**Field robot for vegetable beds: product brief**

**Who and why**
- Integrators buy it for one grower at a time and fit it to that grower's beds, tools and charging station.
- Hand weeding of film-mulched beds is slow, and labour is short. We need a battery-electric wheeled robot that straddles a bed and drives along it unattended. It weeds, sows and inspects plant by plant.

**Volume and price**
- 20 a year.
- Premium product: reliability comes before price, but cost still counts.

**The field**
- Furrow centres 900 to 1,100 mm apart, set once per site.
- Bed and crop up to 600 mm wide and 380 mm high above the furrow floor.
- Furrows may differ by 100 mm in height; every wheel must keep its share of the load.
- Changes to the next bed within a 2.5 m headland.
- Rain, dew, mud, dust and full summer sun.

**Work**
- Reaches any plant across the bed from one stop, down to furrow level.
- Handles 1 kg; pulls weeds with 25 N; grips stems up to 35 mm.
- Takes tools with an ISO 9409-1-31.5-4-M5 flange.
- Drives at 0.8 m/s.
- 9 hours a charge at an average of 200 W, from a 48 V, 12 A solar station.

**Transport and service**
- Fits a mini truck's bed of 1,940 x 1,410 mm and climbs a 15° ramp by itself.
- At most 1.3 m high and 190 kg.
- Can be pushed by hand with the power off.
- Circuit fuses changed without tools.

**Safety**
- Emergency stop to ISO 13850, on the machine and by radio. Wheels and tool hold still after a stop.

**Maker**
- A special-machine builder with sheet metal, welding, machining, painting and electrical assembly. Outside suppliers cover castings, mouldings, printed parts, extrusions, gears, rubber, heat treatment and circuit boards.

# The design

**What the bed leaves free**

The crop needs a tunnel 600 mm wide and 380 mm high at the narrowest furrows, 900 mm apart. Each wheel and its drive then has about 150 mm inboard of its centre plane. I load the drives at 170 kg, or 417 N a wheel, although the mass estimate is 150 kg.

**Changing beds in 2.5 m**

The next bed is about 1.1 m away. With front steering only, a U-turn of 0.55 m radius pivots on the inner rear wheel and scrubs the bed's edge. Skid steering scrubs at every turn. I steer all four wheels by ±95°, so the robot leaves the bed, turns its wheels and drives sideways. It is 1,424 mm long, so the headland is enough.

Each steering axis passes through the middle of the tyre's contact. Turning on the spot takes about 0.8 × 417 N × 0.04 m = 13 N m. A 12 N m gearmotor and 22:66 gears give 34 N m after losses.

The kingpin is a C45 tube, 40 mm outside and 24 mm inside, in two taper roller bearings. A side force of half the wheel load acts 649 mm below the lower bearing: 209 N × 0.649 m = 135 N m. Over 5,470 mm³ that is 25 MPa; even three times that at the keyseat is well under C45's fatigue limit of about 200 MPa. The bore takes the wheel's cables.

**Keeping the motors out of the crop**

A gearmotor on the wheel's axis would reach 193 mm inboard at hub height and leave 2 × (450 − 193) = 514 mm. That fails. I put the motor 263 mm above the axle and drive the wheel by an 8 mm pitch toothed belt, 22 to 36 teeth. The tunnel is now 710 mm wide up to 436 mm, where the motor cowls begin.

A 15° ramp with 5% rolling drag needs 170 × 9.81 × 0.31 = 517 N, or 31 N m a wheel. The 22 N m gearmotor gives 36 N m through the belt, and I rate it at 35. A peak of 50 N m pulls the belt with 1,090 N, and its pretension adds to that. The motor's output bearing is rated at 1.5 kN, so the pretension has to be worked out before this load is tested.

The wheel is a 406 cycle rim and tyre, laced to a turned hub between two 8 mm fork plates.

**Four wheels on uneven ground**

A rigid frame lifts a wheel on a 100 mm difference. Springs would let the tool sink whenever it pulls. So the rear axle rocks by ±8° on one 20 mm pin. At 900 mm track that allows 2 × 450 × sin 8° = 125 mm. Rubber buffers end the swing.

**A frame that fits the site**

A welded frame would be lighter, but integrators add sensors and tools, and slotted 40 × 40 aluminium profile takes them anywhere. Each wheel pushes with 146 N about 0.73 m below the front bars, a twist of 106 N m. Slotted bars are weak in twist, so a 5 mm plate above and one below close the middle 460 mm of each pair to a box.

Each leg hangs on a carrier plate that slides 100 mm along its bars and is clamped. Fixed legs in several widths would tie each robot to one site.

**Reaching the plants from above**

A gantry needs a vertical slide that crosses the whole bed, and so a 600 mm slot through the battery bay. A hanging arm needs one round hole. Its shoulder is 800 mm above the furrow floor, and the upright tool takes 281 mm of that. At the bed's edge the wrist is then √(300² + 519²) = 600 mm away. Two 300 mm links would be stretched straight. Two of 400 mm reach 609 mm out at furrow level.

At that reach a 25 N pull gives 15 N m at the shoulder, and the arm's weight about 20 N m by estimate. The strain wave unit is rated at 40 N m. A planetary gear with 10 arcminutes of play in the base joint alone would let the tips wander by 1.8 mm. One joint module serves the first three axes, which saves spares and fixtures. Its 0.8 N m brake holds 80 N m through the 100:1 gear.

The wrist uses sealed servos. With the tool level, 1 kg at 281 mm needs 2.8 N m, plus about 1 N m for the tool, against 5 N m. The gripper's 1.5 N m on a pinion of 12 mm radius puts 62 N on each finger's rack. I expect over 30 N at the pads after friction.

**Making twenty a year**

Panels, deck and leg shrouds are 5052 sheet, laser-cut and folded or rolled. Plates that carry joints are 6061, with machined seats. Round parts are turned. The cover's double-curved corners, the belt housings and the gripper are sintered PA12, because press or mould tools wouldn't pay back. Bearings, reducers, motors, servos, batteries, sensors and plugs are bought.

**Power, cables and stopping**

Two 48 V, 24 Ah packs hold 2,304 Wh. Using 80% gives 9.2 h at 200 W. Foam under the roof slows the sun's heat.

The rear bay is open below beside the deck, so both circuit boards sit in a welded, gasketed box. Its lid and the hatch behind it have thumb screws. The arm's cables run through the 12 mm bores of its three main joints and inside both links. Short loops lie outside at the shoulder, elbow and wrist.

A stop opens two channels, from the red button or the radio receiver. They drop the motor supply and, separately, every drive's enable line. Spring brakes then hold the wheels and the three main arm joints. A hand lever frees each wheel and keeps the stop circuit open until it is put back.

**Assembly and service**

Frame first, then the rocker, the four legs, the arm from below, the deck with its electronics, and then the batteries. The cover is screwed together aside and held by twelve screws. The belt's lid slides off with wheel and motor in place.

**Check against the brief**

- Furrows 900 to 1,100 mm: met, 1,100 − 2 × 100 = 900 mm. Each leg must be jacked to slide.
- Crop tunnel: met with the arm folded up sideways, 710 × 436 mm at the narrowest track with the wheels straight; 663 mm wide with them steered by 10°.
- 100 mm unevenness: met, 125 mm.
- Headland: met, the robot is 1,424 mm long against 2,500 mm.
- Reach across the bed: met at furrow level, 609 mm against 300 mm. Beside the legs the links have less room, so the robot moves on instead. Straight below the shoulder the elbow's ±140° keeps an upright tool's tips under 245 mm, so taller plants there miss the one-stop need. From other stops the elbow dips to about 350 mm, into a 380 mm crop; paths with a tilted tool must be worked out.
- 1 kg: met on torque. 25 N pull: to be tested, since it depends on the pads' grip.
- Stems: met, 40 mm.
- Tool flange: met, four M5 on a 31.5 mm circle, 20 mm pilot. A sowing tool isn't in the model yet.
- Speed: met, 240°/s on a 240 mm radius is 1.0 m/s.
- 9 hours: met with new packs if the average stays at 200 W; their ageing has to be worked out, and soft soil tested.
- Charging: met on current, 12 A through a 15 A fuse; its derating in summer heat has to be checked.
- Truck bed: met, 1,424 × 1,338 mm. Height: met, 1,154 mm.
- Ramp: met on torque; grip when wet to be tested.
- Mass: 150 kg estimated, and the drives are sized for 170 kg, against 190 kg allowed; to be weighed.
- Pushing by hand: the levers free the brakes; the push needed to turn the gearmotors is to be tested.
- Tool-free circuit fuses: met for those on the boards and for the charging fuse. Potted into the diode's module, that fuse could not be changed at all, so it has a sealed plug-in holder of its own, 43 mm beside the hatch's opening and 82 mm behind it. The holder is rated at 80 V, against 16 × 3.65 = 58.4 V at the end of a charge. The main fuse is rated at only 58 V and must be replaced by one for at least 60 V.
- Holding still after a stop: met for the wheels, whose brakes hold 65 N m each against 31 N m on the ramp. To be tested for the steering, which only gearing holds. Not met for the wrist and gripper, which have no brakes either: a level tool can swing down with 3.8 N m, or a load can drop. Before release their servos must be replaced by ones with spring brakes that hold a loaded tool and can be released by hand to free caught fingers; the room and weight for these have to be worked out. The model still has the servos without brakes.
- ISO 13850: not shown; the button needs a yellow background, which the model lacks, and the stop circuit's performance level must be worked out. Weather: to be tested, once the heat under the cover is worked out.
- Cost: not costed.

Weak spots that stay open: the 8 mm plate that carries the arm flexes, and I expect about 2 mm at the tips under full load; the buyer must say if that will do, or the plate gets thicker. The steering has no brakes, so it holds only by its gearing after a stop; its test decides whether it needs them. Turning the tool past about 60° hides part of the wrist camera's view; the buyer must be asked about that too. Only the controller keeps the arm off legs and soil; before release a separate monitor must stop it short of them.

design.py (build123d, millimetres) builds the pieces and their assembly, and ends with product, the parts list, where each made piece names the folder of its shop programs. Its other words: bodies: what moves as one, the first standing still; joins: how the copies of a body hold; joints: a tree, each at 0 in the pose drawn; stops: copies that meet at the end of a range; couples: gears, screws, belts and cables; rolls: how it runs on the floor; cables: drawn only; order: each copy with the way it comes from, and how far; show: about six seconds of the product at work; along: threaded on before the wire is fixed; yearly: how many are made in a year; spec: the ratings, loads, sizes and flows of such a product; drives: what moves each axis; tools: tool points with their payload; tolerances: datums, sizes and fits that matter, by piece. Part 1 of 6:

FILE: design.py
import math
from functools import cache

from build123d import *


# Chassis
TRACK, WHEELBASE = 1100, 860
TRACK_TRAVEL, ROCK, STEER = 100, 8, 95  # each carrier inward; degrees each way
TYRE_D, TYRE_W, TYRE_H = 480, 45, 36  # a 40-406 tyre, which spreads on its wide rim
BEAD_D, RIM_W, RIM_IN_D, RIM_LIP = 406, 30, 376, 6  # ETRTO 406
DECK_OF_LEG = {"front": 615, "rear": 570}  # underside of the leg housing above the soil

# Cover; its origin lies on the axis of the nose
SEAM_Y, NOSE_Z, NOSE_R, COVER_L = -455, 813, 295, 935
SIDE_X, SHOULDER_R = 665, 98  # outer face of the side panel; inside of the shoulder
SKIN, TRIM = 1.5, 2  # panels; shoulders and corners, which lap over them
ROOF_EDGE, SIDE_EDGE, LAP, EDGE_TO_SCREW = 544, 176, 19, 9
NOSE_DROP, NOSE_FLAT, NOSE_SWEEP = 200, 164, 430  # U outline: below the axis, half its straight end, its length along the skin
CORNER_DROP, CORNER_FLAT, CORNER_ROUND, CORNER_FLATTER = 173, 500, 0.55, 0.19
CORNER_ROWS = [(0, 176, 197), (-43, 175, 195), (-86, 167, 188), (-130, 152, 175), (-CORNER_DROP, 130, 157)]  # height; ahead of the axis: side edge, end of the lap
CORNER_RIB = 10  # bonding flange between the two printed halves
PANEL_FRONT_DROP, PANEL_REAR_DROP, PANEL_STEP, PANEL_TAIL_R = 194, 143, (110, 230), 460
COVER_SCREW_END, COVER_SCREW_PITCH = 15, 181
COVER_SCREWS = [COVER_SCREW_END + k * COVER_SCREW_PITCH for k in range(6)]
NOSE_SCREWS = [(553, 3), (551, 38), (537, 70)]  # x, degrees down from the roof
CHIN_SCREWS = [(471, -42), (335, -163)]  # x, height
CHEEK_SCREWS, JAW_SCREWS = [5, 45], [(-185, -16), (-147, -161)]  # side of the corner: degrees; y, height
STOP_BUTTON, STOP_HOLE, START_BUTTON, START_HOLE = (-505, 110), 22.3, (-505, 50), 16.2
ANTENNA, ANTENNA_HOLE, ANTENNA_BODY, ANTENNA_STALK = (465, 875), 12.2, (26, 46), (10, 9)
RIBS, RIB_X, RIB_FLANGE, REAR_TAB = (COVER_SCREWS[0], COVER_SCREWS[3]), 600, 30, (150, 197)
STIFFENER, STIFFENER_L, STIFFENER_AT, CHIN_STIFFENER_Z = (25, 2), 700, (-85, 735), 678  # angle bonded into the panels; y and z of its corner
STAY_W, STAY_T, STAY_PITCH, STAY_SCREW = 30, 4, 350, 14
RIB_WINDOWS, RIB_WINDOW_D = (-500, -400, -300, -100, 0, 100, 300, 400, 500), 80
REAR_DROP, REAR_FITTING_Z = 20, 215  # rear panel: its lower edge, and the row of fittings
REAR_FITTINGS = {"Charging socket": (-400, 22), "Isolator": (-330, 22), "Release button": (330, 16), "Mobile antenna": (400, 12), "Radio antenna": (-455, 12)}  # x and thread
HATCH, HATCH_Z, HATCH_LAP, HATCH_SCREW_Z, HATCH_GASKET = (540, 112), 209, 16, 35, (3, 2)  # opening in front of the fuses; its foam as cut and as squeezed
VENT, VENT_X, VENT_ROWS = (80, 5), 530, range(200, 261, 12)  # beside the deck, so that rain which blows in falls clear
ROOF_LINING, ROOF_LINING_Y = (900, 460, 10), -160  # keeps the sun's heat off batteries and computer

# Frame of 40 x 40 profile, slot 8
BAR, SLOT, SLOT_LIP, SLOT_DEEP, SLOT_WIDE, BAR_CORE = 40, 8.2, 4.5, 12.2, 20, 6.8
BAR_THREAD = 26
RAIL_X, RAIL_Z, RAIL_FRONT = 200, 928, -500
RAIL_REAR = SEAM_Y + COVER_L - SKIN
TRACK_BAR_L, TRACK_BAR_Y = 1090, 50
GUSSET_T, FRONT_WINDOW = 4, (300, 110)
LIDAR_Z, LIDAR_OUT, LIDAR_TONGUE, LIDAR_HOLES = 630, 60, 90, 48
DECK_T, DECK_W, DECK_FRONT, DECK_REAR, DECK_LIP, DECK_RIB_X = 2, 960, -435, 470, 24, 440
HANGER_T, HANGER_PITCH, HANGER_TONGUE, HANGER_WINDOW, HANGER_SCREWS = 8, 140, 15, (62, 92, 70), (-160, -80, 0, 80, 160)
HANGER_LEG, ROCK_SOLID = 24, 8.8  # legs of the rear hanger, which stop the rocker once its buffers have given way
PIVOT_Z, PIVOT_D, PIVOT_SPIGOT, PIVOT_HEAD, BUSH_OD, BUSH_L, BUSH_FLANGE, BUSH_WALL = 730, 20, 16, (30, 6), 23, 21.5, 30, 1.5
BLOCK_L, BLOCK_FOOT, BLOCK_R, BLOCK_SCREW, BLOCK_DOWEL, BLOCK_PLAY = 110, 10, 22, 42, 17, 0.3
SHEAR_L, SHEAR_T, SHEAR_WINDOW, SHEAR_DOWEL, SHEAR_SCREWS = 460, 5, 100, 8.1, (BLOCK_SCREW, 120, RAIL_X)  # a plate over and one under each pair of track bars close it to a torsion box
PRESSURE_PLATE = (36, 26)  # spreads a through screw's pull across the profile's slot
LASHING_X, LASHING_L = 160, 70  # the front eye bolts hang under the axle, where a strap leaves below the nose
BUFFER_X, STOP_POST_L = 160, 103
CLIPS, CLIP_OUT = (-200, 60, 320), 8  # cable clips along each rail

# Steering unit; origin on the kingpin at the housing's underside, +x outboard
BOX_OUT, BOX_IN, BOX_W, BOX_H, BOX_T, BOX_R = 95, -215, 300, 95, 2, 10
BOX_SEAM, SEAM_GAP, SEAM_CORD = -50, 1.5, 2  # inboard of the seam the housing is a cover that slides off; the sponge cord is drawn as sold
CARRIER_T, CARRIER_GAP, CARRIER_FOAM = 8, 2, 3  # the foam tape is drawn as sold, and is squeezed into the gap
BOX_POSTS = [(x, y) for x in (BOX_IN + 20, BOX_SEAM - 12, BOX_SEAM + 12, BOX_OUT - 20) for y in (-122, 122)]
CLAMP_W, CLAMP_T, CLAMP_L, CLAMP_OUT, CLAMP_SCREW, STOP_HEAD = 30, 10, 180, -50, 77, 13
CLAMPS = (CLAMP_OUT, CLAMP_OUT - CLAMP_W - STOP_HEAD - TRACK_TRAVEL)
GUIDE_PINS = [(-75, TRACK_BAR_Y), (-165, TRACK_BAR_Y)]
HANDLE_AT, HANDLE_PITCH, HANDLE_H, HANDLE_FOOT = (-128, 108), 94, 36, 8  # the leg is slid by this handle, level with its guide
KINGPIN_D, KINGPIN_BORE, KINGPIN_FLANGE, KINGPIN_PCD, KINGPIN_PILOT = 40, 24, (80, 12), 60, (30, 5)
TAPER_OD, TAPER_T, TAPER_CUP = 68, 19, 14.5  # bearing 32008
SEAL_ID, SEAL_OD, SEAL_T, LOCKNUT_D, LOCKNUT_T = 50, 72, 8, 58, 11  # seal DIN 3760; self-locking nut GUK 40x1.5
KINGPIN_PITCH, KINGPIN_CAP_HOLE, KEYSEAT, GEAR_KEYWAY, SHAFT_KEYWAY = 1.5, 20, 4, 23.3, 9.3  # keyways DIN 6885, from the axis
GEAR_Z, GEAR_W, MODULE, GEAR_TEETH, PINION_TEETH, BACKLASH = 3, 12, 2, 66, 22, 0.15
GEAR_HUB, GEAR_HOLES, GEAR_KEY, PINION_HUB = 56, (96, 20), (8, 7, 22), (32, 22)
HOUSING_Z, HOUSING_D, HOUSING_PCD, HOUSING_PILOT, HOUSING_LAND = 25, 100, 88, (73, 5), 4
LOWER_BEARING_Z = HOUSING_Z + SEAL_T + 1
UPPER_BEARING_Z = LOWER_BEARING_Z + TAPER_T + HOUSING_LAND
CARRIER_Z = BOX_H - CARRIER_T
PINION_X = -MODULE * (GEAR_TEETH + PINION_TEETH) / 2
WORM_BOX, WORM_HOLES, WORM_PILOT, MOTOR_SHAFT, SHAFT_KEY = 64, 48, 30, 14, 5
RING_D, RING_Z, RING_T, READER_R, READER_ANGLE, READER_SCREWS = 72, 17, 6, 43, 180, 20
STEER_STOP_R, STEER_STOP_ANGLE, STEER_STOP_SLEEVE = 44, 118, 14  # a screw head on the gear meets two sleeved posts 5 degrees past the range
CAP_RING, CAP_GROOVE = (65, 1.5), (65.6, 2)  # O-ring and its groove
V_RING_D, V_RING_BODY, NIPPLE_ANGLE = 96, (6, 6.8), 235  # V-ring VA-80 under the housing's floor: its lip, and its body's height and width; the grease nipple looks at the cover's opening
DRIVER_AT, DRIVER_SIZE = (-130, -100), (100, 50, 42)
CABLE_HOLE_Y = {"trunk": 10, "wheel": 10, "sensor": -14}  # between the track bars, each in line with its socket

# Leg; origin at the wheel's centre, +x outboard
LEG_GAP = 7
LEG_TOP = {end: z - LEG_GAP - TYRE_D / 2 for end, z in DECK_OF_LEG.items()}
SHROUD_L, SHROUD_T, SHIELD_IN, SHIELD_OUT, SHIELD_R = 320, 2, -90, 81, 374
SHIELD_TIP, BLUE_TIP, BLUE_SWEEP, HOOD_HEM, GUARD_TOP = -73, 36, 215, 225, 220
SHIELD_SCREWS = [(y, z) for y in (-37, 37) for z in (-25, 166)]
AXLE_HOLE, SHIELD_STANDOFF = 14, 10
FORK_T, FORK_W, FORK_TIP, FORK_OUT = 8, 110, -60, 42
FORK_IN = SHIELD_IN + SHIELD_STANDOFF + FORK_T
CROWN_T, CROWN_BOLT, HOOD_SCREWS = 16, 38, [(-54, 0), (20, -48), (20, 48)]
DROPOUT_W, DROPOUT_DEEP, FORK_DOWEL, FORK_DOWEL_Y, CROWN_DOWEL = 20.2, 3, 6.04, 15, 6.2
SHIELD_WINDOW, WINDOW_TOP, WINDOW_R = (104, 53), 5, 14  # in the outer shield, below the leg's top
POD_SIZE, POD_DROP, POD_OUT, POD_WALL, POD_SCREWS, SONAR_Y, SONAR = (108, 40), 40, 72, 2.5, (-10, 40), -36, (18, 19)
COWL_W, COWL_END, COWL_TIP, COWL_KNEE, COWL_R, COWL_TOP, COWL_EYE = 110, -200, 196, 268, 35, 320, (-154, 282)  # two raked cheeks under a roof
COWL_EAR, COWL_SCREWS = (76, 266, 300), [(-67, 290), (67, 290)]  # reach, lower and upper edge
COWL_SEAM = 304  # the second cheek is too deep to fold, and is welded on here and ground flush
MOTOR_WINDOW, JACK_WINDOW = (100, 76), (24, 197)  # in the inner shield: a key reaches the motor plate's screws and the jack screw
BELT_PITCH, BELT_W, BELT_TEETH, BELT_X, BELT_LAND, BELT_BACK = 8, 20, 95, -53, 0.7, 1.6  # HTD 8M
WHEEL_TEETH, MOTOR_TEETH, PULLEY_W = 36, 22, 22
HTD_GROOVE, HTD_TOOTH, HTD_FLARE = (2.65, 3.6, 1), (2.45, 3.35, 0.75), 6  # HTD 8M: radius of the crown, depth, and radius at the land; degrees of flank
MOTOR_Z, MOTOR_SLOT = 263.4, 3  # centres for the 760 belt; travel to tension it
MOTOR_PULLEY, PULLEY_WAY, BELT_FLANGE = (43, 38, 28), 56, (100, 1.5)  # pulley 22-8M-20: hub, length, teeth; its way through the fork plate
WHEEL_SHAFT, STEERING_SHAFT = (8, 30), (2, 21)  # shoulder and keyed length
MOTOR_FACE, MOTOR_PILOT, MOTOR_PCD, MOTOR_LEAD, WHEEL_LEAD = 60, 50, 70, 38, 9  # 60 mm gearhead face; place and thickness of its hybrid lead
GEARHEAD_L, MOTOR_D, MOTOR_L, RELEASE_LEVER, LEVER_SWITCH = 50, 68, 100, (30, 10), (10, 16, 8)
MOTOR_PLATE, MOTOR_PLATE_T, MOTOR_PLATE_SCREW = (104, 68), 5, (43, 20)
JACK_BLOCK, JACK_Z, JACK_SCREW = (8, 12, 40), 218, 13
BELT_GUARD_LOW, BELT_GUARD_DEEP, BELT_GUARD_T, BELT_GUARD_SCREW, BELT_GUARD_ROWS = -15, 35.5, 2.5, 50, (70, 200)
BELT_GUARD_HEAD = (230, 304, 42)  # the part over the motor's pulley: from, to and depth
LID_GAP, LID_LIP = 0.4, (12, 50, 2)  # the belt lid's edge slides under a lip of the guard: its width, lower end and thickness
SHIELD_RESTS = [(-30, 60), (30, 60)]  # buffers behind the leaf guard
AXLE_D, AXLE_COLLAR, WHEEL_BEARING, SLEEVE_D, SLEEVE_L = 20, 25, (20, 42, 12), 26, 6  # sealed bearing 6004
AXLE_WASHER = (8.4, 24, 2)  # wider than the dropout, so that it bears on the plate's full thickness
HUB_D, HUB_BORE, HUB_DRIVE, PULLEY_PCD = 50, 35, (76, 10), 64
SPOKES, SPOKE_D, SPOKE_HOLE, SPOKE_LEAD, SPOKE_PCD, SPOKE_FLANGE, SPOKE_X = 16, 2, 2.5, 17, (60, 86), (4, 3), 24  # circles outboard and on the drive side; flange rim and thickness

# Arm
J1_Y, J1_Z, J1_TO_J2, UPPER_ARM, FOREARM = -80, 900, 100, 400, 400
POSE = dict(J1=60, J2=73, J3=-126, J4=25, J5=0)
ARM_RANGE = dict(J1=150, J2=90, J3=140, J4=110, J5=170)
SEAT_T, SEAT_BAND, ARM_PLATE = 8, 0.05, (440, 140)  # the seats are faced on both sides
ARM_PLATE_SCREW = 50
# Joint module: hollow strain wave unit 20, z = 0 on its seat, output toward +z
WAVE_FLANGE, WAVE_PCD, WAVE_BODY, WAVE_DEPTH, WAVE_RATIO = (95, 8), 84, 74, 25.5, 100
WAVE_OUT, WAVE_OUT_PCD, WAVE_SHAFT, WAVE_BORE, WAVE_INPUT, WAVE_INPUT_PCD = (62, 19), 46, 26, 21, (34, -31.5), 27.5
STATOR_D, STATOR_BORE, STATOR_Z, STACK, ROTOR_BORE = 70, 51, -45, 10, 40
CAN_D, CAN_FLANGE_T, CAN_WALL_Z, CAN_END, CAN_SPIGOT = 80, 10, -52, -60, 75
ROTOR_HEAD, ROTOR_SEAT_END, ROTOR_HOLE, ROTOR_FLAT, TAIL_BEARING = 44, -45.5, 16, 0.8, (20, 32, 7)
BRAKE_D, BRAKE_T, BRAKE_PCD, SERVO_PCD, SERVO_PLUG_PCD, SERVO_SOCKET, SERVO_POST = 56, 14, 50, 64, 52, 15, 25
BRAKE_DISC, BRAKE_AIR, HUB_FLOAT = (45, 2, 5.8), 0.2, 0.6  # disc: diameter, and its faces behind the seat; the air that the brake's maker sets; what its hub and the encoder rings may slide each way
ENCODER_T, ENCODER_GAP, MOTOR_RING, OUTPUT_RING = 2, 0.8, (36, 28, 7), (24, 22, 6)  # one on each side of the drive: track, hub and the hub's length
CAP_POST, CAP_FLOOR, CAP_BOSS, LINER_BUSH, LINER_SEAL = 12, 3, 26, (16, 6), (20, 3)  # bush and lip seal: outside and length
CAN_RING, CAN_GROOVE, CAN_RING_Z = (72, 1.5), (72.7, 2), -56  # O-ring under the cap, and its groove
FLANGE_T, SPIGOT, LINER_TUBE, LINER_D, LINER_END, LEAD_HOLE_D = 3, (24, 3), (15, 12), 14, -109, 5
LINK_FACE = WAVE_OUT[1] + FLANGE_T
PAD_T, PAD_W, PAD_BACK, CHEEK_X, CHEEK_SCREWS_Y, CHEEK_DOWELS_Y, LINK_POCKET = 16, 100, -36, 31, (-42, -33, 33, 42), (-22, 22), 56
LINK_T, LINK_ROOT_R, LINK_END_R, LINK_WALL, LINK_FLOOR, LINK_COVER_SCREWS = 24, 36, 54, 5.5, 3, range(20, 321, 60)
LINK_GROMMET_X = UPPER_ARM - 88
FOREARM_TUBE, FOREARM_BACK, SOCKET_NECK, SOCKET_PLUG, SOCKET_BOLT, SOCKET_WINDOW = (40, 60, 3), 35, 75, 30, 18, 63
ELBOW_SPACER = CHEEK_X + SEAT_T - FOREARM_TUBE[0] / 2
PITCH_SERVO, PITCH_HORN, PITCH_HORN_PCD, PITCH_FOOT = (40, 34, 14, 44), (26, 25), 18, (11.5, 10)
ROLL_SERVO, ROLL_HORN, ROLL_HORN_PCD, ROLL_WEB = (-11, 35, 28, 34), (22, 4.3), 14, 6.5
ROLL_SERVO_HOLES = [(x, y) for x in (-6, 18) for y in (-9, 9)]

# Wrist and gripper; origin on J4, the tool toward -z
WRIST_W, WRIST_D, WRIST_TOP, WRIST_END, WRIST_WALL, WRIST_ROOF = 80, 60, -36, -104, 3, 8
HOOD_W, HOOD_ROOF, HOOD_CHEEK, CAMERA, CAMERA_HOLES = 98, 4, 35, (90, 25, 25), 45
CAMERA_AT, CAMERA_TILT = (-58, -64), 15  # the middle of its back; it looks past the gripper's frame at the finger tips
HUB_BODY, HUB_FLANGE, HUB_PCD, HUB_WEB, HUB_PILOT, FORK_PLAY = 31, (50, 3), 41, 4, 1.2, 0.5  # metal hubs between the J4 horns and the printed fork
LID_T, LID_SCREWS, ROLL_BEARING = 8, [(x, y) for x in (-34, 34) for y in (-24, 24)], (25, 37, 7)  # sealed bearing 6805
TOOL_Z, TOOL_FLANGE, TOOL_PCD, TOOL_PILOT, TOOL_DOWEL = -121, (40, 8), 31.5, 20, 5  # ISO 9409-1-31.5-4-M5
ROLL_PLUG, SLIP_RING, SLIP_SCREWS, SLIP_LEAD_Z, SLIP_SLOT = (0, -56), (50, 18), [(-30, 0), (30, 0)], -100, (5, 3)
COUPLING_D, COUPLING_TOP, GRIPPER_Z = 72, -115, -131
GRIPPER_W, GRIPPER_D, GRIPPER_ROOF, GRIPPER_SHOULDER, GRIPPER_SKIRT, GRIPPER_END, GRIPPER_END_T = 110, 54, 4, (26, -18), -35, -64, 4
GRIPPER_SCREWS = [(x, y) for x in (-22, 22) for y in (-20.5, 20.5)]
RACK_TEETH, RACK_W, RACK_PLAY, ROD_D, ROD_Y, ROD_Z = 24, 8.5, 0.1, 5, 11, -57  # module 1
JAW_OPEN, JAW_STROKE, SLIDER_END, SLIDER_L, SLIDER_FOOT, SLIDER_BUSH = 6, 20, 31, 48, 8, (6, 7)
FINGER_ROOT, FINGER_TIP, FINGER_W, PAD = (-63, -72), -150, 16, (14, 22, 1.5)

# Electrics on the deck
BATTERY, BATTERY_POLE, BATTERY_Y, STRAP_W, STRAP_FOOT, STRAP_PAD = (300, 220, 138), (100, 78), -215, 40, 30, (6, 4)
UNITS = {  # place and size
    "Computer": ((375, 5), (170, 130, 62)), "Converter 12 V": ((170, 0), (130, 70, 34)), "Converter 24 V": ((-390, -15), (130, 70, 34)), "Router": ((410, 430), (90, 56, 28)),
    "Navigation unit": ((405, 186), (110, 64, 30)), "Radio stop": ((410, 290), (90, 50, 30)), "Contactor": ((-100, 50), (56, 46, 58)), "Main fuse": ((-280, 40), (84, 34, 30)),
    "Brake chopper": ((-385, 195), (130, 70, 40)), "Charge diode": ((-400, 350), (70, 50, 24)), "Charge fuse": ((-313, 398), (30, 24, 34))}
LEAD_PLUGS = {  # thread, pitch, diameter, length, and the reach of an angled one's tail
    "Power plug": (12, 1, 17, 30, 32), "Signal plug": (12, 1, 15, 27, 30), "Coaxial plug": (6.35, 0.7, 9, 18, 16), "Cable lug": (6, 1, 18, 19, 30),
    "Drive plug": (15, 1, 19, 32, 34), "Trunk plug": (15, 1, 19, 45, 0), "Motor plug": (15, 1, 19, 45, 0), "Sensor plug": (8, 1, 10, 32, 0)}
SOCKET_OUT, SOCKET_GRIP, SOCKET_Z = 8, 6, 14
SOCKETS = {  # by what each leads to: its plug, its face, its place along that, the way of the plug's tail, and its height if that isn't the usual one
    "Computer": {"wrist camera": ("Coaxial plug", "front", -24, "top"), "ground camera": ("Coaxial plug", "front", 0, "top"), "lidar": ("Signal plug", "front", 24, "top"),
                 "12 V": ("Power plug", "rear", -36, "left"), "data": ("Signal plug", "rear", -12, "top"), "navigation": ("Signal plug", "rear", 12, "top"), "router": ("Signal plug", "rear", 36, "top")},
    "Converter 12 V": {"48 V": ("Power plug", "rear", -24, "left"), "stop board": ("Power plug", "rear", 0, "top"), "computer": ("Power plug", "rear", 24, "right")},
    "Converter 24 V": {"board": ("Power plug", "rear", 0, "top")},
    "Router": {"12 V": ("Signal plug", "front", -24, "left"), "data": ("Signal plug", "front", 0, "top"), "antenna": ("Coaxial plug", "front", 24, "top")},
    "Navigation unit": {"12 V": ("Signal plug", "rear", -36, "left"), "data": ("Signal plug", "rear", -12, "top"), "left": ("Coaxial plug", "rear", 12, "top"), "right": ("Coaxial plug", "rear", 36, "top")},
    "Radio stop": {"board": ("Signal plug", "rear", -12, "top"), "antenna": ("Coaxial plug", "rear", 12, "top")},
    "Contactor": {"motor bus": ("Cable lug", "top", -12, "rear"), "battery": ("Cable lug", "top", 12, "rear"), "coil": ("Signal plug", "front", 0, "top")},
    "Main fuse": {"diode": ("Cable lug", "top", -30, "rear"), "isolator": ("Cable lug", "top", -10, "rear"), "left": ("Cable lug", "top", 10, "front"), "right": ("Cable lug", "top", 30, "front")},
    "Brake chopper": {"board": ("Power plug", "rear", 0, "right")},
    "Charge diode": {"battery": ("Power plug", "front", -12, "top"), "fuse": ("Power plug", "front", 12, "top"), "socket": ("Power plug", "rear", 0, "top")},
    "Charge fuse": {},  # it has moulded leads
    "Corner controller": {"trunk": ("Trunk plug", "front", -30, "top", 31), "sensor": ("Sensor plug", "front", -17, "top", 15), "wheel": ("Motor plug", "front", -4, "top", 31),
                          "steering": ("Drive plug", "top", -16, "front"), "encoder": ("Signal plug", "top", 26, "right")}}

# Sealed control box for the two boards; origin under the middle of its floor
CASE, CASE_T, CASE_Y, CASE_TAB, CASE_FEET = (510, 200, 54), 2, 318, 25, (273, 80)  # inside; wall; place on the deck; the floor's tabs and their screws
CASE_RIM, CASE_OPENING, CASE_SCREWS = (532, 236), (496, 186), [(x, y) for x in (-240, -80, 80, 240) for y in (-110, 110)]  # the lid passes the hatch
GLAND_SIZES = {"Cable gland 5": (16, 20, 22, 5), "Cable gland 7": (16, 20, 22, 7), "Twin gland": (25, 29, 28, 7), "Breather": (16, 20, 10, 0)}  # thread, across flats, height, cable
GLAND_PITCH, GLAND_THREAD, GLAND_NUT, TWIN_PITCH, GLAND_ABOVE = 1.5, 8, 3, 9, (30, 40)  # the data gland and the breather stand higher, between the boards
BOARDS = {"Distribution board": ((-107, 0), (220, 100), 180), "Stop board": ((137, 0), (160, 110), 0)}  # place, size and turn
PLUGS = {  # the edge of its board that each header looks out of, its place along that edge, and the gland that faces it
    "Distribution board": {"front right": ("front", -66, "Cable gland 7"), "rear right": ("front", -26, "Cable gland 7"), "rear left": ("front", 14, "Cable gland 7"), "front left": ("front", 54, "Cable gland 7"),
                           "12 V": ("rear", -90, "Cable gland 5"), "release": ("rear", -66, "Cable gland 5"), "battery": ("rear", -30, "Twin gland"), "contactor": ("rear", 15, "Twin gland"), "arm": ("rear", 60, "Cable gland 7"),
                           "24 V": ("right", 0, "Cable gland 7"), "chopper": ("right", -26, "Cable gland 7"), "data": ("left", -21.5, None), "link": ("left", 19, None)},
    "Stop board": {"coil": ("front", -55, "Cable gland 5"), "start": ("front", -30, "Cable gland 5"), "button": ("front", -5, "Cable gland 5"), "supply": ("front", 20, "Cable gland 5"), "lidar": ("front", 50, "Cable gland 5"),
                   "navigation": ("right", 0, "Cable gland 5"), "router": ("right", 26, "Cable gland 5"), "charger": ("rear", -55, "Cable gland 5"), "radio": ("rear", 40, "Cable gland 5"), "link": ("left", -19, None)}}
BOARD_T, BOARD_POST, BOARD_INSET, PLUG_Z = 1.6, 16, 5, 22
BOARD_PROPS = {"Distribution board": [(-16, -29)]}  # a further post between the fuses
GROUND_CAMERA, ARM_HOLE = (0, -320), 104
GROMMETS = [(-258, 452), (258, 452), (110, -372)]

# Rubber parts
ROCKER_BUFFER, BATTERY_BUFFER, SHIELD_BUFFER = (40, 30, 8, 23), (15, 15, 4, 10), (15, 25, 4, 10)  # diameter, height, stud and its length
DECK_GROMMET, LINK_GROMMET = (25, 31, 27, 19), (20, 25, 25, 15)  # hole, flange, the lip behind the panel, bore
SOCKET_GROMMET, WRIST_GROMMET = (18, 22, 20, 14.4), (8, 11, 9, 4)  # the first is stretched over a servo drive's socket
PLATE_GROMMET, LEAD_GROMMET, KEYHOLE_GROMMET = (16, 20, 18), (20, 24, 22), (14, 18, 16)  # a sensor's plug passes the first hole and an M15 plug the second; it goes round the third

# Eye bolt DIN 580 M8
EYE_BOLT_D = 8  # thread, major diameter
EYE_BOLT_PITCH = 1.25  # thread pitch
EYE_BOLT_L = 13  # thread length below the collar
EYE_BOLT_COLLAR = 20  # collar diameter
EYE_BOLT_E = 6  # collar height
EYE_BOLT_OUTER = 36  # ring, outer diameter
EYE_BOLT_INNER = 20  # ring, inner diameter
EYE_BOLT_H = 36  # from the seat to the ring's top

# Grease nipple DIN 71412 A, M6
GREASE_NIPPLE_D = 6  # thread, major diameter
GREASE_NIPPLE_DEEP = 5.5  # length of the thread
GREASE_NIPPLE_AF = 7  # hexagon, across flats
GREASE_NIPPLE_BODY = 3  # height of the hexagon
GREASE_NIPPLE_ANGLE = 0  # the head's lean from the thread's axis
GREASE_NIPPLE_Z = 3  # height at which the head's axis leaves the thread's
GREASE_NIPPLE_OUT = 0  # along the head's axis to its foot
GREASE_NIPPLE_HEAD = 6.5  # diameter of the head's bead, which the coupler grips

# T-slot nut, slot 8, M8
SLOT_NUT_THREAD = 8  # thread diameter
SLOT_NUT_L = 22  # length along the groove
SLOT_NUT_W = 13.5  # width under the lips
SLOT_NUT_B = 6.4  # thickness under the lips
SLOT_NUT_EDGE = 4  # height of the upright sides, above the bevels
SLOT_NUT_NECK = 7.8  # width of the rib that stands in the opening
SLOT_NUT_RIB = 1.2  # height of that rib
SLOT_NUT_END = 8  # from the thread's axis to the near end
SLOT_NUT_BALL = 3.5  # diameter of the sprung ball
SLOT_NUT_OUT = 1.3  # the ball stands out, pressed in by the groove's floor

PITCH = {3: 0.5, 4: 0.7, 5: 0.8, 6: 1, 8: 1.25}
CLEARANCE = {3: 3.4, 4: 4.5, 5: 5.5, 6: 6.6, 8: 9}
CLINCH = {3: (4.2, 6.3, 1.5), 4: (5.4, 7.9, 2), 5: (6.4, 8.7, 2), 6: (8.7, 11, 4)}  # hole, body, height
BEARING_FIT, SHAFT_FIT, DOWEL_FIT = 0.02, 0.01, 0.02  # interference of outer rings, inner rings and dowels
SINK = 2.24  # countersunk head over its thread, ISO 10642
UP, DOWN = (Align.CENTER, Align.CENTER, Align.MIN), (Align.CENTER, Align.CENTER, Align.MAX)
X, Y, Z = Vector(1, 0, 0), Vector(0, 1, 0), Vector(0, 0, 1)
WAYS = {"front": -Y, "rear": Y, "left": -X, "right": X, "top": Z}


# Shared features

def sin(degrees):
    return math.sin(math.radians(degrees))


def cos(degrees):
    return math.cos(math.radians(degrees))


def ring(pcd, count, start=0):
    """Points on a bolt circle."""
    return [(pcd / 2 * cos(start + 360 * k / count), pcd / 2 * sin(start + 360 * k / count)) for k in range(count)]


def corners(x, y):
    return [(i * x, j * y) for i in (-1, 1) for j in (-1, 1)]


def outline(*points, plane=Plane.XY):
    """A sketch through points; a third number rounds that corner."""
    with BuildSketch() as sketch:
        Polygon(*[p[:2] for p in points])
        for x, y, radius in (p for p in points if len(p) > 2):
            fillet(sketch.vertices().sort_by_distance((x, y, 0))[0], radius)
    return plane * sketch.sketch


def section(*points):
    """Half section of a round piece, (diameter, z) in turn; a third number chamfers that corner."""
    chain, out = [Vector(p[0] / 2, p[1]) for p in points], []
    for k, (p, here) in enumerate(zip(points, chain)):
        out += [here + (chain[(k + way) % len(chain)] - here).normalized() * p[2] for way in (-1, 1)] if len(p) > 2 else [here]
    return outline(*[(v.X, v.Y) for v in out], plane=Plane.XZ)


def fold(plane, points, thick, radius):
    """Section of bent sheet about its middle line, with the inner bend radius."""
    with BuildSketch() as sketch:
        with BuildLine():
            FilletPolyline(*points, radius=radius + thick / 2)
        trace(line_width=thick)
    return plane * sketch.sketch


def facing(at, normal):
    """A place whose z looks along normal."""
    normal = Vector(normal).normalized()
    side = Y if abs(normal.X) > 0.9 else X
    return Plane(at, x_dir=side - normal * normal.dot(side), z_dir=normal).location


def on(z, points):
    return [Pos(x, y, z) for x, y in points]


def under(z, points):
    return [facing((x, y, z), -Z) for x, y in points]


def drill(places, d, depth):
    with Locations(*places):
        Cylinder(d / 2, depth, align=DOWN, mode=Mode.SUBTRACT)


def tap(places, d, depth):
    """Blind thread, and the core hole that runs on beyond it."""
    drill(places, d, depth)
    drill(places, d - PITCH[d], depth + 3 * PITCH[d])


def sink(places, d, depth):
    drill(places, CLEARANCE[d], depth)
    with Locations(*places):
        Cone(d / 2, SINK * d / 2, (SINK - 1) * d / 2, align=DOWN, mode=Mode.SUBTRACT)


def gear_outline(module, teeth, backlash):
    """Involute spur teeth at 20 degrees, one of them on +x."""
    pitch = module * teeth / 2
    base, root, tip = pitch * cos(20), pitch - 1.25 * module, pitch + module
    involute = lambda r: math.degrees(math.sqrt(max((r / base) ** 2 - 1, 0)) - math.acos(min(base / r, 1)))
    half = lambda r: math.degrees((math.pi * module / 2 - backlash) / 2 / pitch) + involute(pitch) - involute(r)
    polar = lambda r, a: (r * cos(a), r * sin(a))
    foot, step = root + 0.4 * module, 360 / teeth
    middle, heel = (foot + tip) / 2, half(foot) + math.degrees(0.25 * module / root)
    with BuildSketch() as sketch:
        with BuildLine():
            for a in (k * step for k in range(teeth)):
                for way in (-1, 1):
                    Line(polar(root, a + way * heel), polar(foot, a + way * half(foot)))
                    ThreePointArc(*[polar(r, a + way * half(r)) for r in (foot, middle, tip)])
                Line(polar(tip, a - half(tip)), polar(tip, a + half(tip)))
                Line(polar(root, a + heel), polar(root, a + step - heel))
        make_face()
    return sketch.sketch


# Cover

BLEND_X, BLEND_R = SIDE_X - SHOULDER_R, NOSE_R - SHOULDER_R
ROOF_SCREW_X, SIDE_SCREW_R = ROOF_EDGE + EDGE_TO_SCREW, SIDE_EDGE + EDGE_TO_SCREW
DECK_Z = RAIL_Z + BAR / 2 + DECK_T
HATCH_SCREWS = corners((HATCH[0] + HATCH_LAP) / 2, HATCH_SCREW_Z)


def nose_edge(run, lap=0):
    """Half width of the U outline, at a distance along the skin from its lower edge."""
    return NOSE_FLAT + (ROOF_EDGE - NOSE_FLAT + lap) * math.sqrt(1 - (max(NOSE_SWEEP - run, 0) / (NOSE_SWEEP + lap)) ** 2)


def nose_run(angle):
    return NOSE_DROP + NOSE_R * math.radians(90 - angle)


def roof_screws(side):
    """Places on the outer face of the roof skin: along the shoulder, on the upper corner, on the lower corner."""
    return [[Pos(side * ROOF_SCREW_X, y, NOSE_R) for y in COVER_SCREWS], [Rot(a, 0, 0) * Pos(side * x, 0, NOSE_R) for x, a in NOSE_SCREWS],
            [facing((side * x, -NOSE_R, z), -Y) for x, z in CHIN_SCREWS]]


def side_screws(side):
    """The same on the outer face of a side panel."""
    rows = [(y, SIDE_SCREW_R) for y in COVER_SCREWS], [(-SIDE_SCREW_R * sin(a), SIDE_SCREW_R * cos(a)) for a in CHEEK_SCREWS], JAW_SCREWS
    return [[facing((side * SIDE_X, y, z), side * X) for y, z in row] for row in rows]


def on_rib(place):
    """Whether this cover screw goes on through its panel into the rear panel or, on the roof, into a rib."""
    x, y, _ = place.position
    return round(y) == COVER_SCREWS[-1] or (round(y) in RIBS and abs(x) < BLEND_X)


def outside(places):
    return [p * Pos(0, 0, TRIM + 1) for p in places]


def panel_holes(rows):
    places = [p for row in rows for p in row]
    drill(outside(p for p in places if on_rib(p)), CLEARANCE[4], 8)
    drill(outside(p for p in places if not on_rib(p)), CLINCH[4][0], 8)


def make_roof_skin():
    middle, tuck = NOSE_R - SKIN / 2, NOSE_DROP - CORNER_DROP + 2
    hidden = [(nose_edge(NOSE_DROP + z, LAP), z) for z in (tuck - NOSE_DROP, -150, -120, -80, -40)] + [(nose_edge(nose_run(a), LAP), NOSE_R * cos(a)) for a in (90, 80, 70, 60, 52)]
    chin = [(nose_edge(run), run - NOSE_DROP) for run in (0, tuck / 4, tuck)]
    with BuildPart() as skin:
        extrude(fold(Plane.YZ, [(COVER_L, middle), (-middle, middle), (-middle, -NOSE_DROP)], SKIN, NOSE_R - SKIN), ROOF_EDGE + LAP, both=True)
        with BuildSketch(Plane.XZ):  # the nose narrows to a U
            with BuildLine():
                ThreePointArc(*chin)
                Line(chin[-1], hidden[0])
                Spline(*hidden)
                Polyline(hidden[-1], (SIDE_X, NOSE_R), (SIDE_X, -NOSE_DROP - 1), (NOSE_FLAT, -NOSE_DROP - 1), chin[0])
            make_face()
            mirror(about=Plane.YZ)
        extrude(amount=NOSE_R + 1, dir=-Y, mode=Mode.SUBTRACT)
        panel_holes(roof_screws(1) + roof_screws(-1))
        drill(on(NOSE_R, [STOP_BUTTON]), STOP_HOLE, SKIN)
        drill(on(NOSE_R, [START_BUTTON]), START_HOLE, SKIN)
        drill(on(NOSE_R, [ANTENNA, (-ANTENNA[0], ANTENNA[1])]), ANTENNA_HOLE, SKIN)
    return skin.part


def make_shoulder():
    top, side = NOSE_R + TRIM / 2, SIDE_X + TRIM / 2
    with BuildPart() as shoulder:
        extrude(fold(Plane.XZ, [(ROOF_EDGE, top), (side, top), (side, SIDE_EDGE)], TRIM, SHOULDER_R), COVER_L, dir=Y)
        drill(outside(roof_screws(1)[0] + side_screws(1)[0]), CLEARANCE[4], 8)
    return shoulder.part


def corner_section(plane, edge, blend, side_edge, side_blend, full, thick=TRIM, inset=0):
    """The shell between its lap on the nose and its lap on the side panel, in a plane whose y points away from the nose's axis."""
    with BuildSketch() as sketch:
        with BuildLine():
            for t in (-inset, thick - inset):
                x, r = SIDE_X + t, NOSE_R + t
                Line((edge, r), (blend, r))
                Bezier((blend, r), (blend + full * (x - blend), r), (x, side_blend + full * (r - side_blend)), (x, side_blend))
                Line((x, side_blend), (x, side_edge))
            Line((edge, NOSE_R - inset), (edge, NOSE_R + thick - inset))
            Line((SIDE_X - inset, side_edge), (SIDE_X + thick - inset, side_edge))
        make_face()
    return plane * sketch.sketch


def corner_blend(run):
    return min(max(nose_edge(run, LAP) + 4, CORNER_FLAT + 11 * (run / NOSE_DROP) ** 3 * (run <= NOSE_DROP)), BLEND_X)


def fullness(angle):
    """The corner is round at the shoulder and flatter on the way down."""
    return CORNER_ROUND - CORNER_FLATTER * sin(1.5 * angle)


def level(z):
    return Plane((0, 0, z), x_dir=X, z_dir=-Z)


def corner_rib(z):
    """Inward flange by which the two halves of a corner are bonded."""
    blend = corner_blend(NOSE_DROP)
    with BuildSketch() as sketch:
        add(corner_section(Plane.XY, blend - 1, blend, BLEND_R - 1, BLEND_R, fullness(90), CORNER_RIB + 1, CORNER_RIB))
        with Locations((blend + 3, BLEND_R + 3)):
            Rectangle(SIDE_X, NOSE_R, align=(Align.MIN, Align.MIN), mode=Mode.INTERSECT)
    return level(z) * sketch.sketch


@cache
def make_upper_corner():
    angles = [7.5 * k for k in range(13)]
    with BuildPart() as shell:
        loft([corner_section(Plane((0, 0, 0), x_dir=X, z_dir=(0, -cos(a), -sin(a))),
                             nose_edge(nose_run(a)), corner_blend(nose_run(a)), SIDE_EDGE, BLEND_R, fullness(a)) for a in angles])
        extrude(corner_rib(0), TRIM, dir=Z)
        drill(outside(roof_screws(1)[1] + side_screws(1)[1]), CLEARANCE[4], 8)
    return shell.part


@cache
def make_lower_corner():
    with BuildPart() as shell:
        loft([corner_section(level(z), nose_edge(NOSE_DROP + z), corner_blend(NOSE_DROP + z), edge, blend, fullness(90) - z / 2000) for z, edge, blend in CORNER_ROWS])
        extrude(corner_rib(0), TRIM, dir=-Z)
        drill(outside(roof_screws(1)[2] + side_screws(1)[2]), CLEARANCE[4], 8)
    return shell.part


def make_left_upper_corner():
    return mirror(make_upper_corner(), Plane.YZ)


def make_left_lower_corner():
    return mirror(make_lower_corner(), Plane.YZ)


def make_side_panel():
    """Drawn on the right; the left one is the same blank."""
    top = SIDE_EDGE + LAP
    jaw = [(-top, 0)] + [(2 - blend, z) for z, _, blend in CORNER_ROWS[1:-1]] + [(-CORNER_ROWS[-1][2] + 1, -CORNER_DROP + 2)]
    tail = [(COVER_L - PANEL_TAIL_R * (1 - cos(a)), top - PANEL_TAIL_R * sin(a)) for a in (0, 20, 37)]
    with BuildPart() as panel:
        with BuildSketch(Plane.YZ.offset(SIDE_X - SKIN)) as blank:
            with BuildLine():
                RadiusArc((0, top), jaw[0], -top)
                Spline(*jaw)
                Line(jaw[-1], tuck := (-CORNER_ROWS[-1][1], jaw[-1][1]))
                RadiusArc(tuck, chin := (tuck[0] + 45, -PANEL_FRONT_DROP), -55)
                FilletPolyline(chin, (PANEL_STEP[0], -PANEL_FRONT_DROP), (PANEL_STEP[1], -PANEL_REAR_DROP), heel := (tail[-1][0] - 110, -PANEL_REAR_DROP), radius=200)
                TangentArc(heel, tail[-1], tangent=X)
                ThreePointArc(*tail)
                Line(tail[0], (0, top))
            make_face()
        extrude(amount=SKIN)
        panel_holes(side_screws(1))
    return panel.part


def bulkhead(*half):
    """A web whose rear face lies at y = 0, from the right half of its outline, with a flange bent forward under the roof."""
    extrude(outline(*half, *[(-p[0], *p[1:]) for p in half[::-1]], plane=Plane.XZ), SKIN, dir=-Y)
    top = NOSE_R - 1.5 * SKIN
    extrude(fold(Plane.YZ, [(-RIB_FLANGE, top), (-SKIN / 2, top), (-SKIN / 2, top - 10)], SKIN, SKIN), BLEND_X, both=True)
    drill([Pos(way * ROOF_SCREW_X, -COVER_SCREW_END, NOSE_R) for way in (-1, 1)], CLINCH[4][0], 4)


def make_cover_rib():
    """Narrower than the cover, whose stiffeners pass it when that is lifted off."""
    foot = DECK_Z - NOSE_Z
    with BuildPart() as rib:
        bulkhead((RIB_X, foot + 2 * SKIN, 20), (RIB_X, NOSE_R - 3 * SKIN, 20))
        extrude(fold(Plane.YZ, [(RIB_FLANGE, foot + SKIN / 2), (-SKIN / 2, foot + SKIN / 2), (-SKIN / 2, foot + 10)], SKIN, SKIN), DECK_W / 2, both=True)
        drill([facing((x, 0, (foot + NOSE_R) / 2), Y) for x in RIB_WINDOWS], RIB_WINDOW_D, SKIN)
        drill(on(foot + SKIN, [(way * RAIL_X, RIB_FLANGE / 2) for way in (-1, 1)]), CLEARANCE[8], SKIN)
        drill(on(foot + SKIN, [(way * DECK_RIB_X, RIB_FLANGE / 2) for way in (-1, 1)]), CLEARANCE[4], SKIN)
    return rib.part


def make_rear_panel():
    edge, side = SIDE_X - 3 * SKIN, SIDE_X - 1.5 * SKIN
    with BuildPart() as panel:
        bulkhead((ROOF_EDGE, REAR_DROP, 150), (edge, REAR_TAB[0] - 5), (edge, NOSE_R - 3 * SKIN, SHOULDER_R - 3 * SKIN - 0.5))
        for way in (-1, 1):  # tabs for the side panels
            extrude(fold(Plane.XY.offset(REAR_TAB[0]), [(way * side, -RIB_FLANGE), (way * side, -SKIN / 2), (way * (side - 10), -SKIN / 2)], SKIN, SKIN), REAR_TAB[1] - REAR_TAB[0], dir=Z)
        drill([facing((way * SIDE_X, -COVER_SCREW_END, SIDE_SCREW_R), way * X) for way in (-1, 1)], CLINCH[4][0], 4)
        drill([facing((way * RAIL_X, 0, RAIL_Z - NOSE_Z), Y) for way in (-1, 1)], CLEARANCE[8], SKIN)
        for x, size in REAR_FITTINGS.values():
            drill([facing((x, 0, REAR_FITTING_Z), Y)], size + 0.3, SKIN)
        with BuildSketch(Plane.XZ):
            with Locations((0, HATCH_Z)):
                RectangleRounded(*HATCH, 10)
            with Locations(*[(way * VENT_X, z) for way in (-1, 1) for z in VENT_ROWS]):
                SlotOverall(*VENT)
        extrude(amount=SKIN, mode=Mode.SUBTRACT)
        drill([facing((x, 0, HATCH_Z + z), Y) for x, z in HATCH_SCREWS], CLINCH[4][0], SKIN)
    return panel.part


def hatch_outline():
    with BuildSketch() as sketch:
        RectangleRounded(HATCH[0] + 2 * HATCH_LAP, HATCH[1] + 2 * HATCH_LAP, HATCH_LAP)
        with Locations(*HATCH_SCREWS):
            Circle(CLEARANCE[4] / 2, mode=Mode.SUBTRACT)
    return sketch.sketch


def make_hatch():
    with BuildPart() as hatch:
        extrude(hatch_outline(), SKIN)
    return hatch.part


def make_hatch_gasket():
    with BuildPart() as gasket:
        with BuildSketch():
            add(hatch_outline())
            RectangleRounded(*HATCH, 10, mode=Mode.SUBTRACT)
        extrude(amount=HATCH_GASKET[0])
    return gasket.part


def make_roof_lining():
    with BuildPart() as lining:
        with BuildSketch():
            RectangleRounded(*ROOF_LINING[:2], 20)
        extrude(amount=ROOF_LINING[2])
    return lining.part


STIFFENER_NUTS = [facing((STAY_SCREW, STIFFENER[1], way * STAY_PITCH / 2), Y) for way in (-1, 1)]
STAY_Y = [STIFFENER_AT[0] + way * STAY_PITCH / 2 for way in (-1, 1)]
STAY_SCREWS = [facing((DECK_W / 2 + STAY_T, 0, DECK_Z - STAY_SCREW), X), facing((SIDE_X - SKIN - STAY_SCREW, 0, STIFFENER_AT[1] - STAY_T), -Z)]


def make_panel_stiffener():
    leg, wall = STIFFENER
    with BuildPart() as angle:
        extrude(outline((0, 0), (leg, 0), (leg, wall), (wall, wall), (wall, leg), (0, leg)), STIFFENER_L / 2, both=True)
        drill(STIFFENER_NUTS, CLINCH[4][0], wall)
    return angle.part


def make_panel_stay():
    """Drawn on the right: from the deck's lip to the underside of the side panel's stiffener."""
    lip, foot = (DECK_W + STAY_T) / 2, STIFFENER_AT[1] - STAY_T / 2
    with BuildPart() as stay:
        extrude(fold(Plane.XZ, [(lip, DECK_Z - 2), (lip, DECK_Z - 34), (SIDE_X - 38, foot), (SIDE_X - 5, foot)], STAY_T, 6), STAY_W / 2, both=True)
        drill(STAY_SCREWS, CLEARANCE[4], STAY_T)
    return stay.part


# Frame

FRONT_BAR_Z, REAR_BAR_Z = (DECK_OF_LEG[end] + BOX_H + BAR / 2 for end in ("front", "rear"))
RAIL_LOW, AXLE_Y = RAIL_Z - BAR / 2, WHEELBASE / 2
POST_Y = [-AXLE_Y - TRACK_BAR_Y, -AXLE_Y + TRACK_BAR_Y]
POST_L, RAIL_L, CROSS_BAR_L = RAIL_LOW - FRONT_BAR_Z - BAR / 2 - SHEAR_T, RAIL_REAR - RAIL_FRONT, 2 * RAIL_X + BAR
CROSS_BAR_Y, CROSS_BAR_Z = (AXLE_Y + BAR + HANGER_T - HANGER_PITCH, AXLE_Y), RAIL_LOW - BAR / 2
POST_SCREWS = (FRONT_BAR_Z + 70, RAIL_LOW - 25)
SIDE_GUSSET_SCREWS = [(y, POST_SCREWS[0]) for y in POST_Y], [(y, RAIL_Z) for y in (POST_Y[0] + 20, POST_Y[1] - 25, POST_Y[1] + 60)]
FRONT_BAR_SCREWS = (-150, 150)
ROCKER_TOP, BLOCK_DOWELS = REAR_BAR_Z + BAR / 2 + SHEAR_T, [(way * BLOCK_DOWEL, way * TRACK_BAR_Y) for way in (-1, 1)]

LIDAR_Y = RAIL_FRONT - LIDAR_OUT
RIB_FACES = [SEAM_Y + y + COVER_SCREW_END for y in RIBS]
STRAP_SCREW = BATTERY[1] / 2 + STRAP_FOOT / 2 + 3


def bar(length):
    """A length of profile from z = 0."""
    half, floor = BAR / 2, BAR / 2 - SLOT_DEEP
    slot = [(half, SLOT / 2), (half - SLOT_LIP, SLOT / 2), (half - SLOT_LIP, SLOT_WIDE / 2), (floor + 4, SLOT_WIDE / 2), (floor, SLOT_WIDE / 2 - 4)]
    with BuildSketch() as sketch:
        RectangleRounded(BAR, BAR, 2)
        with PolarLocations(0, 4):
            Polygon(*slot, *[(x, -y) for x, y in slot[::-1]], mode=Mode.SUBTRACT)
        with Locations(*corners(half - 5, half - 5)):
            RectangleRounded(6, 6, 1, mode=Mode.SUBTRACT)
        Circle(BAR_CORE / 2, mode=Mode.SUBTRACT)
    extrude(sketch.sketch, length, dir=Z)


def make_rail():
    """Its own y points down in the frame."""
    with BuildPart() as rail:
        bar(RAIL_L)
        drill([facing((0, BAR / 2, y - RAIL_FRONT), Y) for y in POST_Y], CLEARANCE[8], BAR)
        drill([Pos(0, 0, RAIL_L)], 8, BAR_THREAD)
    return rail.part


def make_tapped_bar(length):
    with BuildPart() as member:
        bar(length)
        drill([Pos(0, 0, length), facing((0, 0, 0), -Z)], 8, BAR_THREAD)
    return member.part


def make_post():
    return make_tapped_bar(POST_L)


def make_stop_post():
    return make_tapped_bar(STOP_POST_L)


def make_drilled_bar(length, *holes):
    """With cross holes at these distances either side of its middle."""
    with BuildPart() as member:
        bar(length)
        for x in holes:
            drill([facing((0, BAR / 2, length / 2 + way * x), Y) for way in (-1, 1)], CLEARANCE[8], BAR)
    return member.part


def make_rear_track_bar():
    return make_drilled_bar(TRACK_BAR_L)


def make_cross_bar():
    return make_drilled_bar(CROSS_BAR_L, RAIL_X, BUFFER_X)


def make_front_track_bar():
    return make_drilled_bar(TRACK_BAR_L, RAIL_X, LASHING_X)


def make_side_gusset():
    """Drawn in (y, z) of the frame."""
    low, top = POST_SCREWS[0] - 20, RAIL_Z + BAR / 2 - 2
    with BuildPart() as gusset:
        extrude(outline((RAIL_FRONT, low, 5), (POST_Y[1] + 20, low, 5), (POST_Y[1] + 80, RAIL_LOW, 5), (POST_Y[1] + 80, top, 5), (RAIL_FRONT, top, 5)), GUSSET_T, dir=Z)
        drill(on(GUSSET_T, sum(SIDE_GUSSET_SCREWS, [])), CLEARANCE[8], GUSSET_T)
    return gusset.part


def make_front_plate():
    """Its rear face lies on y = 0; the tongue carries the lidar."""
    half, low, t = RAIL_X + BAR / 2, FRONT_BAR_Z - BAR / 2, GUSSET_T
    with BuildPart() as plate:
        with BuildSketch(Plane.XZ):
            with Locations((0, (low + RAIL_LOW) / 2)):
                RectangleRounded(2 * half, RAIL_LOW - low, 5)
                with Locations((0, 8)):
                    RectangleRounded(*FRONT_WINDOW, 30, mode=Mode.SUBTRACT)
        extrude(amount=t)
        extrude(fold(Plane.YZ, [(-t / 2, low + 5), (-t / 2, LIDAR_Z + t / 2), (-LIDAR_OUT - 36, LIDAR_Z + t / 2)], t, 6), LIDAR_TONGUE / 2, both=True)
        holes = [(way * RAIL_X, z) for way in (-1, 1) for z in POST_SCREWS] + [(x, FRONT_BAR_Z) for x in FRONT_BAR_SCREWS]
        drill([facing((x, 0, z), Y) for x, z in holes], CLEARANCE[8], t)
        drill(on(LIDAR_Z + t, [(x, y - LIDAR_OUT) for x, y in corners(LIDAR_HOLES / 2, LIDAR_HOLES / 2)]), CLEARANCE[4], t)
    return plate.part


def make_hanger(bore, legs=False):
    """The pivot lies at the origin, and y points up; the shoulders bear under the rails, and the tongue stands between them."""
    top, tongue, (x, y, window) = RAIL_LOW - PIVOT_Z, RAIL_X - BAR / 2 - 0.3, HANGER_WINDOW
    edge, heel = CROSS_BAR_L / 2, CROSS_BAR_L / 2 - HANGER_LEG
    sole = lambda x: (ROCKER_TOP - PIVOT_Z + x * sin(ROCK_SOLID)) / cos(ROCK_SOLID)
    side = [(tongue, top + HANGER_TONGUE, 3), (tongue, top), (edge, top)]
    side += [(edge, sole(edge), 3), (heel, sole(heel), 3), (heel, top - BAR - 18, 10)] if legs else [(edge, top - BAR, 10)]
    with BuildPart() as hanger:
        extrude(outline(*side, (0, -BLOCK_R - 12, BLOCK_R + 4), *[(-p[0], *p[1:]) for p in side[::-1]]), HANGER_T, dir=Z)
        drill(on(HANGER_T, [(-x, y), (x, y)]), window, HANGER_T)
        drill(on(HANGER_T, [(0, 0)]), bore, HANGER_T)
        drill(on(HANGER_T, [(x, CROSS_BAR_Z - PIVOT_Z) for x in HANGER_SCREWS]), CLEARANCE[8], HANGER_T)
    return hanger.part


def make_pivot_block():
    """The pivot lies along z, and y points up."""
    low, wide = ROCKER_TOP - PIVOT_Z, BAR + 2 * BLOCK_PLAY
    side = [(BLOCK_L / 2, low), (BLOCK_L / 2, low + BLOCK_FOOT), (BLOCK_R, low + BLOCK_FOOT, 9), (BLOCK_R, BLOCK_R, BLOCK_R - 1)]
    with BuildPart() as block:
        extrude(outline(*side, *[(-p[0], *p[1:]) for p in side[::-1]]), wide / 2, both=True)
        drill(on(wide / 2, [(0, 0)]), BUSH_OD, wide)
        drill([facing((way * BLOCK_SCREW, low + BLOCK_FOOT, 0), Y) for way in (-1, 1)], CLEARANCE[8], BLOCK_FOOT)
        drill([facing((BLOCK_DOWEL, low, 0), -Y)], 8 - DOWEL_FIT, 12)
    return block.part


PIVOT_SEAT = AXLE_Y + TRACK_BAR_Y + BAR / 2 + 1
PIVOT_L = PIVOT_SEAT - CROSS_BAR_Y[0] + BAR / 2
PIVOT_SLEEVE_L = TRACK_BAR_Y - BLOCK_PLAY - BUSH_WALL


def make_pivot_pin():
    """The head's seat lies on z = 0; the shoulder is drawn against the front hanger."""
    (d, high), shank, spigot, tip = PIVOT_HEAD, PIVOT_D - 0.04, PIVOT_SPIGOT - 0.04, 0.5 - PIVOT_L - HANGER_T
    with BuildPart() as pin:
        revolve(section((0, high), (d, high, 1), (d, 0), (shank, 0), (shank, -PIVOT_L, 0.5), (spigot, -PIVOT_L), (spigot, tip, 0.5), (0, tip)), Axis.Z)
        tap(under(tip, [(0, 0)]), 8, 18)
    return pin.part


def make_sleeve(bore, length):
    """A spacer on a pin or an axle, a tenth short of its gap."""
    with BuildPart() as sleeve:
        revolve(section((bore + 0.1, 0, 0.3), (SLEEVE_D, 0, 0.3), (SLEEVE_D, length - 0.1, 0.3), (bore + 0.1, length - 0.1, 0.3)), Axis.Z)
    return sleeve.part


def make_pivot_sleeve():
    return make_sleeve(PIVOT_D, PIVOT_SLEEVE_L - 0.2)


def make_bush():
    with BuildPart() as bush:
        revolve(section((PIVOT_D + 0.04, BUSH_WALL, 0.6), (BUSH_FLANGE, BUSH_WALL), (BUSH_FLANGE, 0), (BUSH_OD, 0), (BUSH_OD, BUSH_WALL - BUSH_L, 0.5), (PIVOT_D + 0.04, BUSH_WALL - BUSH_L)), Axis.Z)
    return bush.part


def make_shear_plate():
    """On the rocker, the rear hanger dips through its window and the pivot blocks are dowelled to it."""
    with BuildPart() as plate:
        with BuildSketch():
            RectangleRounded(SHEAR_L, 2 * TRACK_BAR_Y + BAR, 5)
            RectangleRounded(SHEAR_WINDOW, 2 * TRACK_BAR_Y - BAR, 10, mode=Mode.SUBTRACT)
        extrude(amount=SHEAR_T)
        drill(on(SHEAR_T, [p for x in (*SHEAR_SCREWS, LASHING_X) for p in corners(x, TRACK_BAR_Y)]), CLEARANCE[8], SHEAR_T)
        drill(on(SHEAR_T, BLOCK_DOWELS), SHEAR_DOWEL, SHEAR_T)
    return plate.part


def make_pressure_plate():
    with BuildPart() as plate:
        with BuildSketch():
            RectangleRounded(*PRESSURE_PLATE, 3)
        extrude(amount=SHEAR_T)
        drill(on(SHEAR_T, [(0, 0)]), CLEARANCE[8], SHEAR_T)
    return plate.part


def ears(at, size):
    """The two mounting holes of a boxed unit."""
    return [(at[0] + way * (size[0] / 2 + 6), at[1]) for way in (-1, 1)]


def board_plug(board, name):
    """Mouth of a header, in the board's coordinates, and the way it looks."""
    edge, along, _ = PLUGS[board][name]
    way, (wide, deep) = WAYS[edge], BOARDS[board][1]
    return Vector(way.X * wide / 2 or along, way.Y * deep / 2 or along), way


def board_holes(name):
    x, y = BOARDS[name][1]
    return corners(x / 2 - BOARD_INSET, y / 2 - BOARD_INSET) + BOARD_PROPS.get(name, [])


def board_place(name):
    at, _, turn = BOARDS[name]
    return Pos(at) * Rot(0, 0, turn)
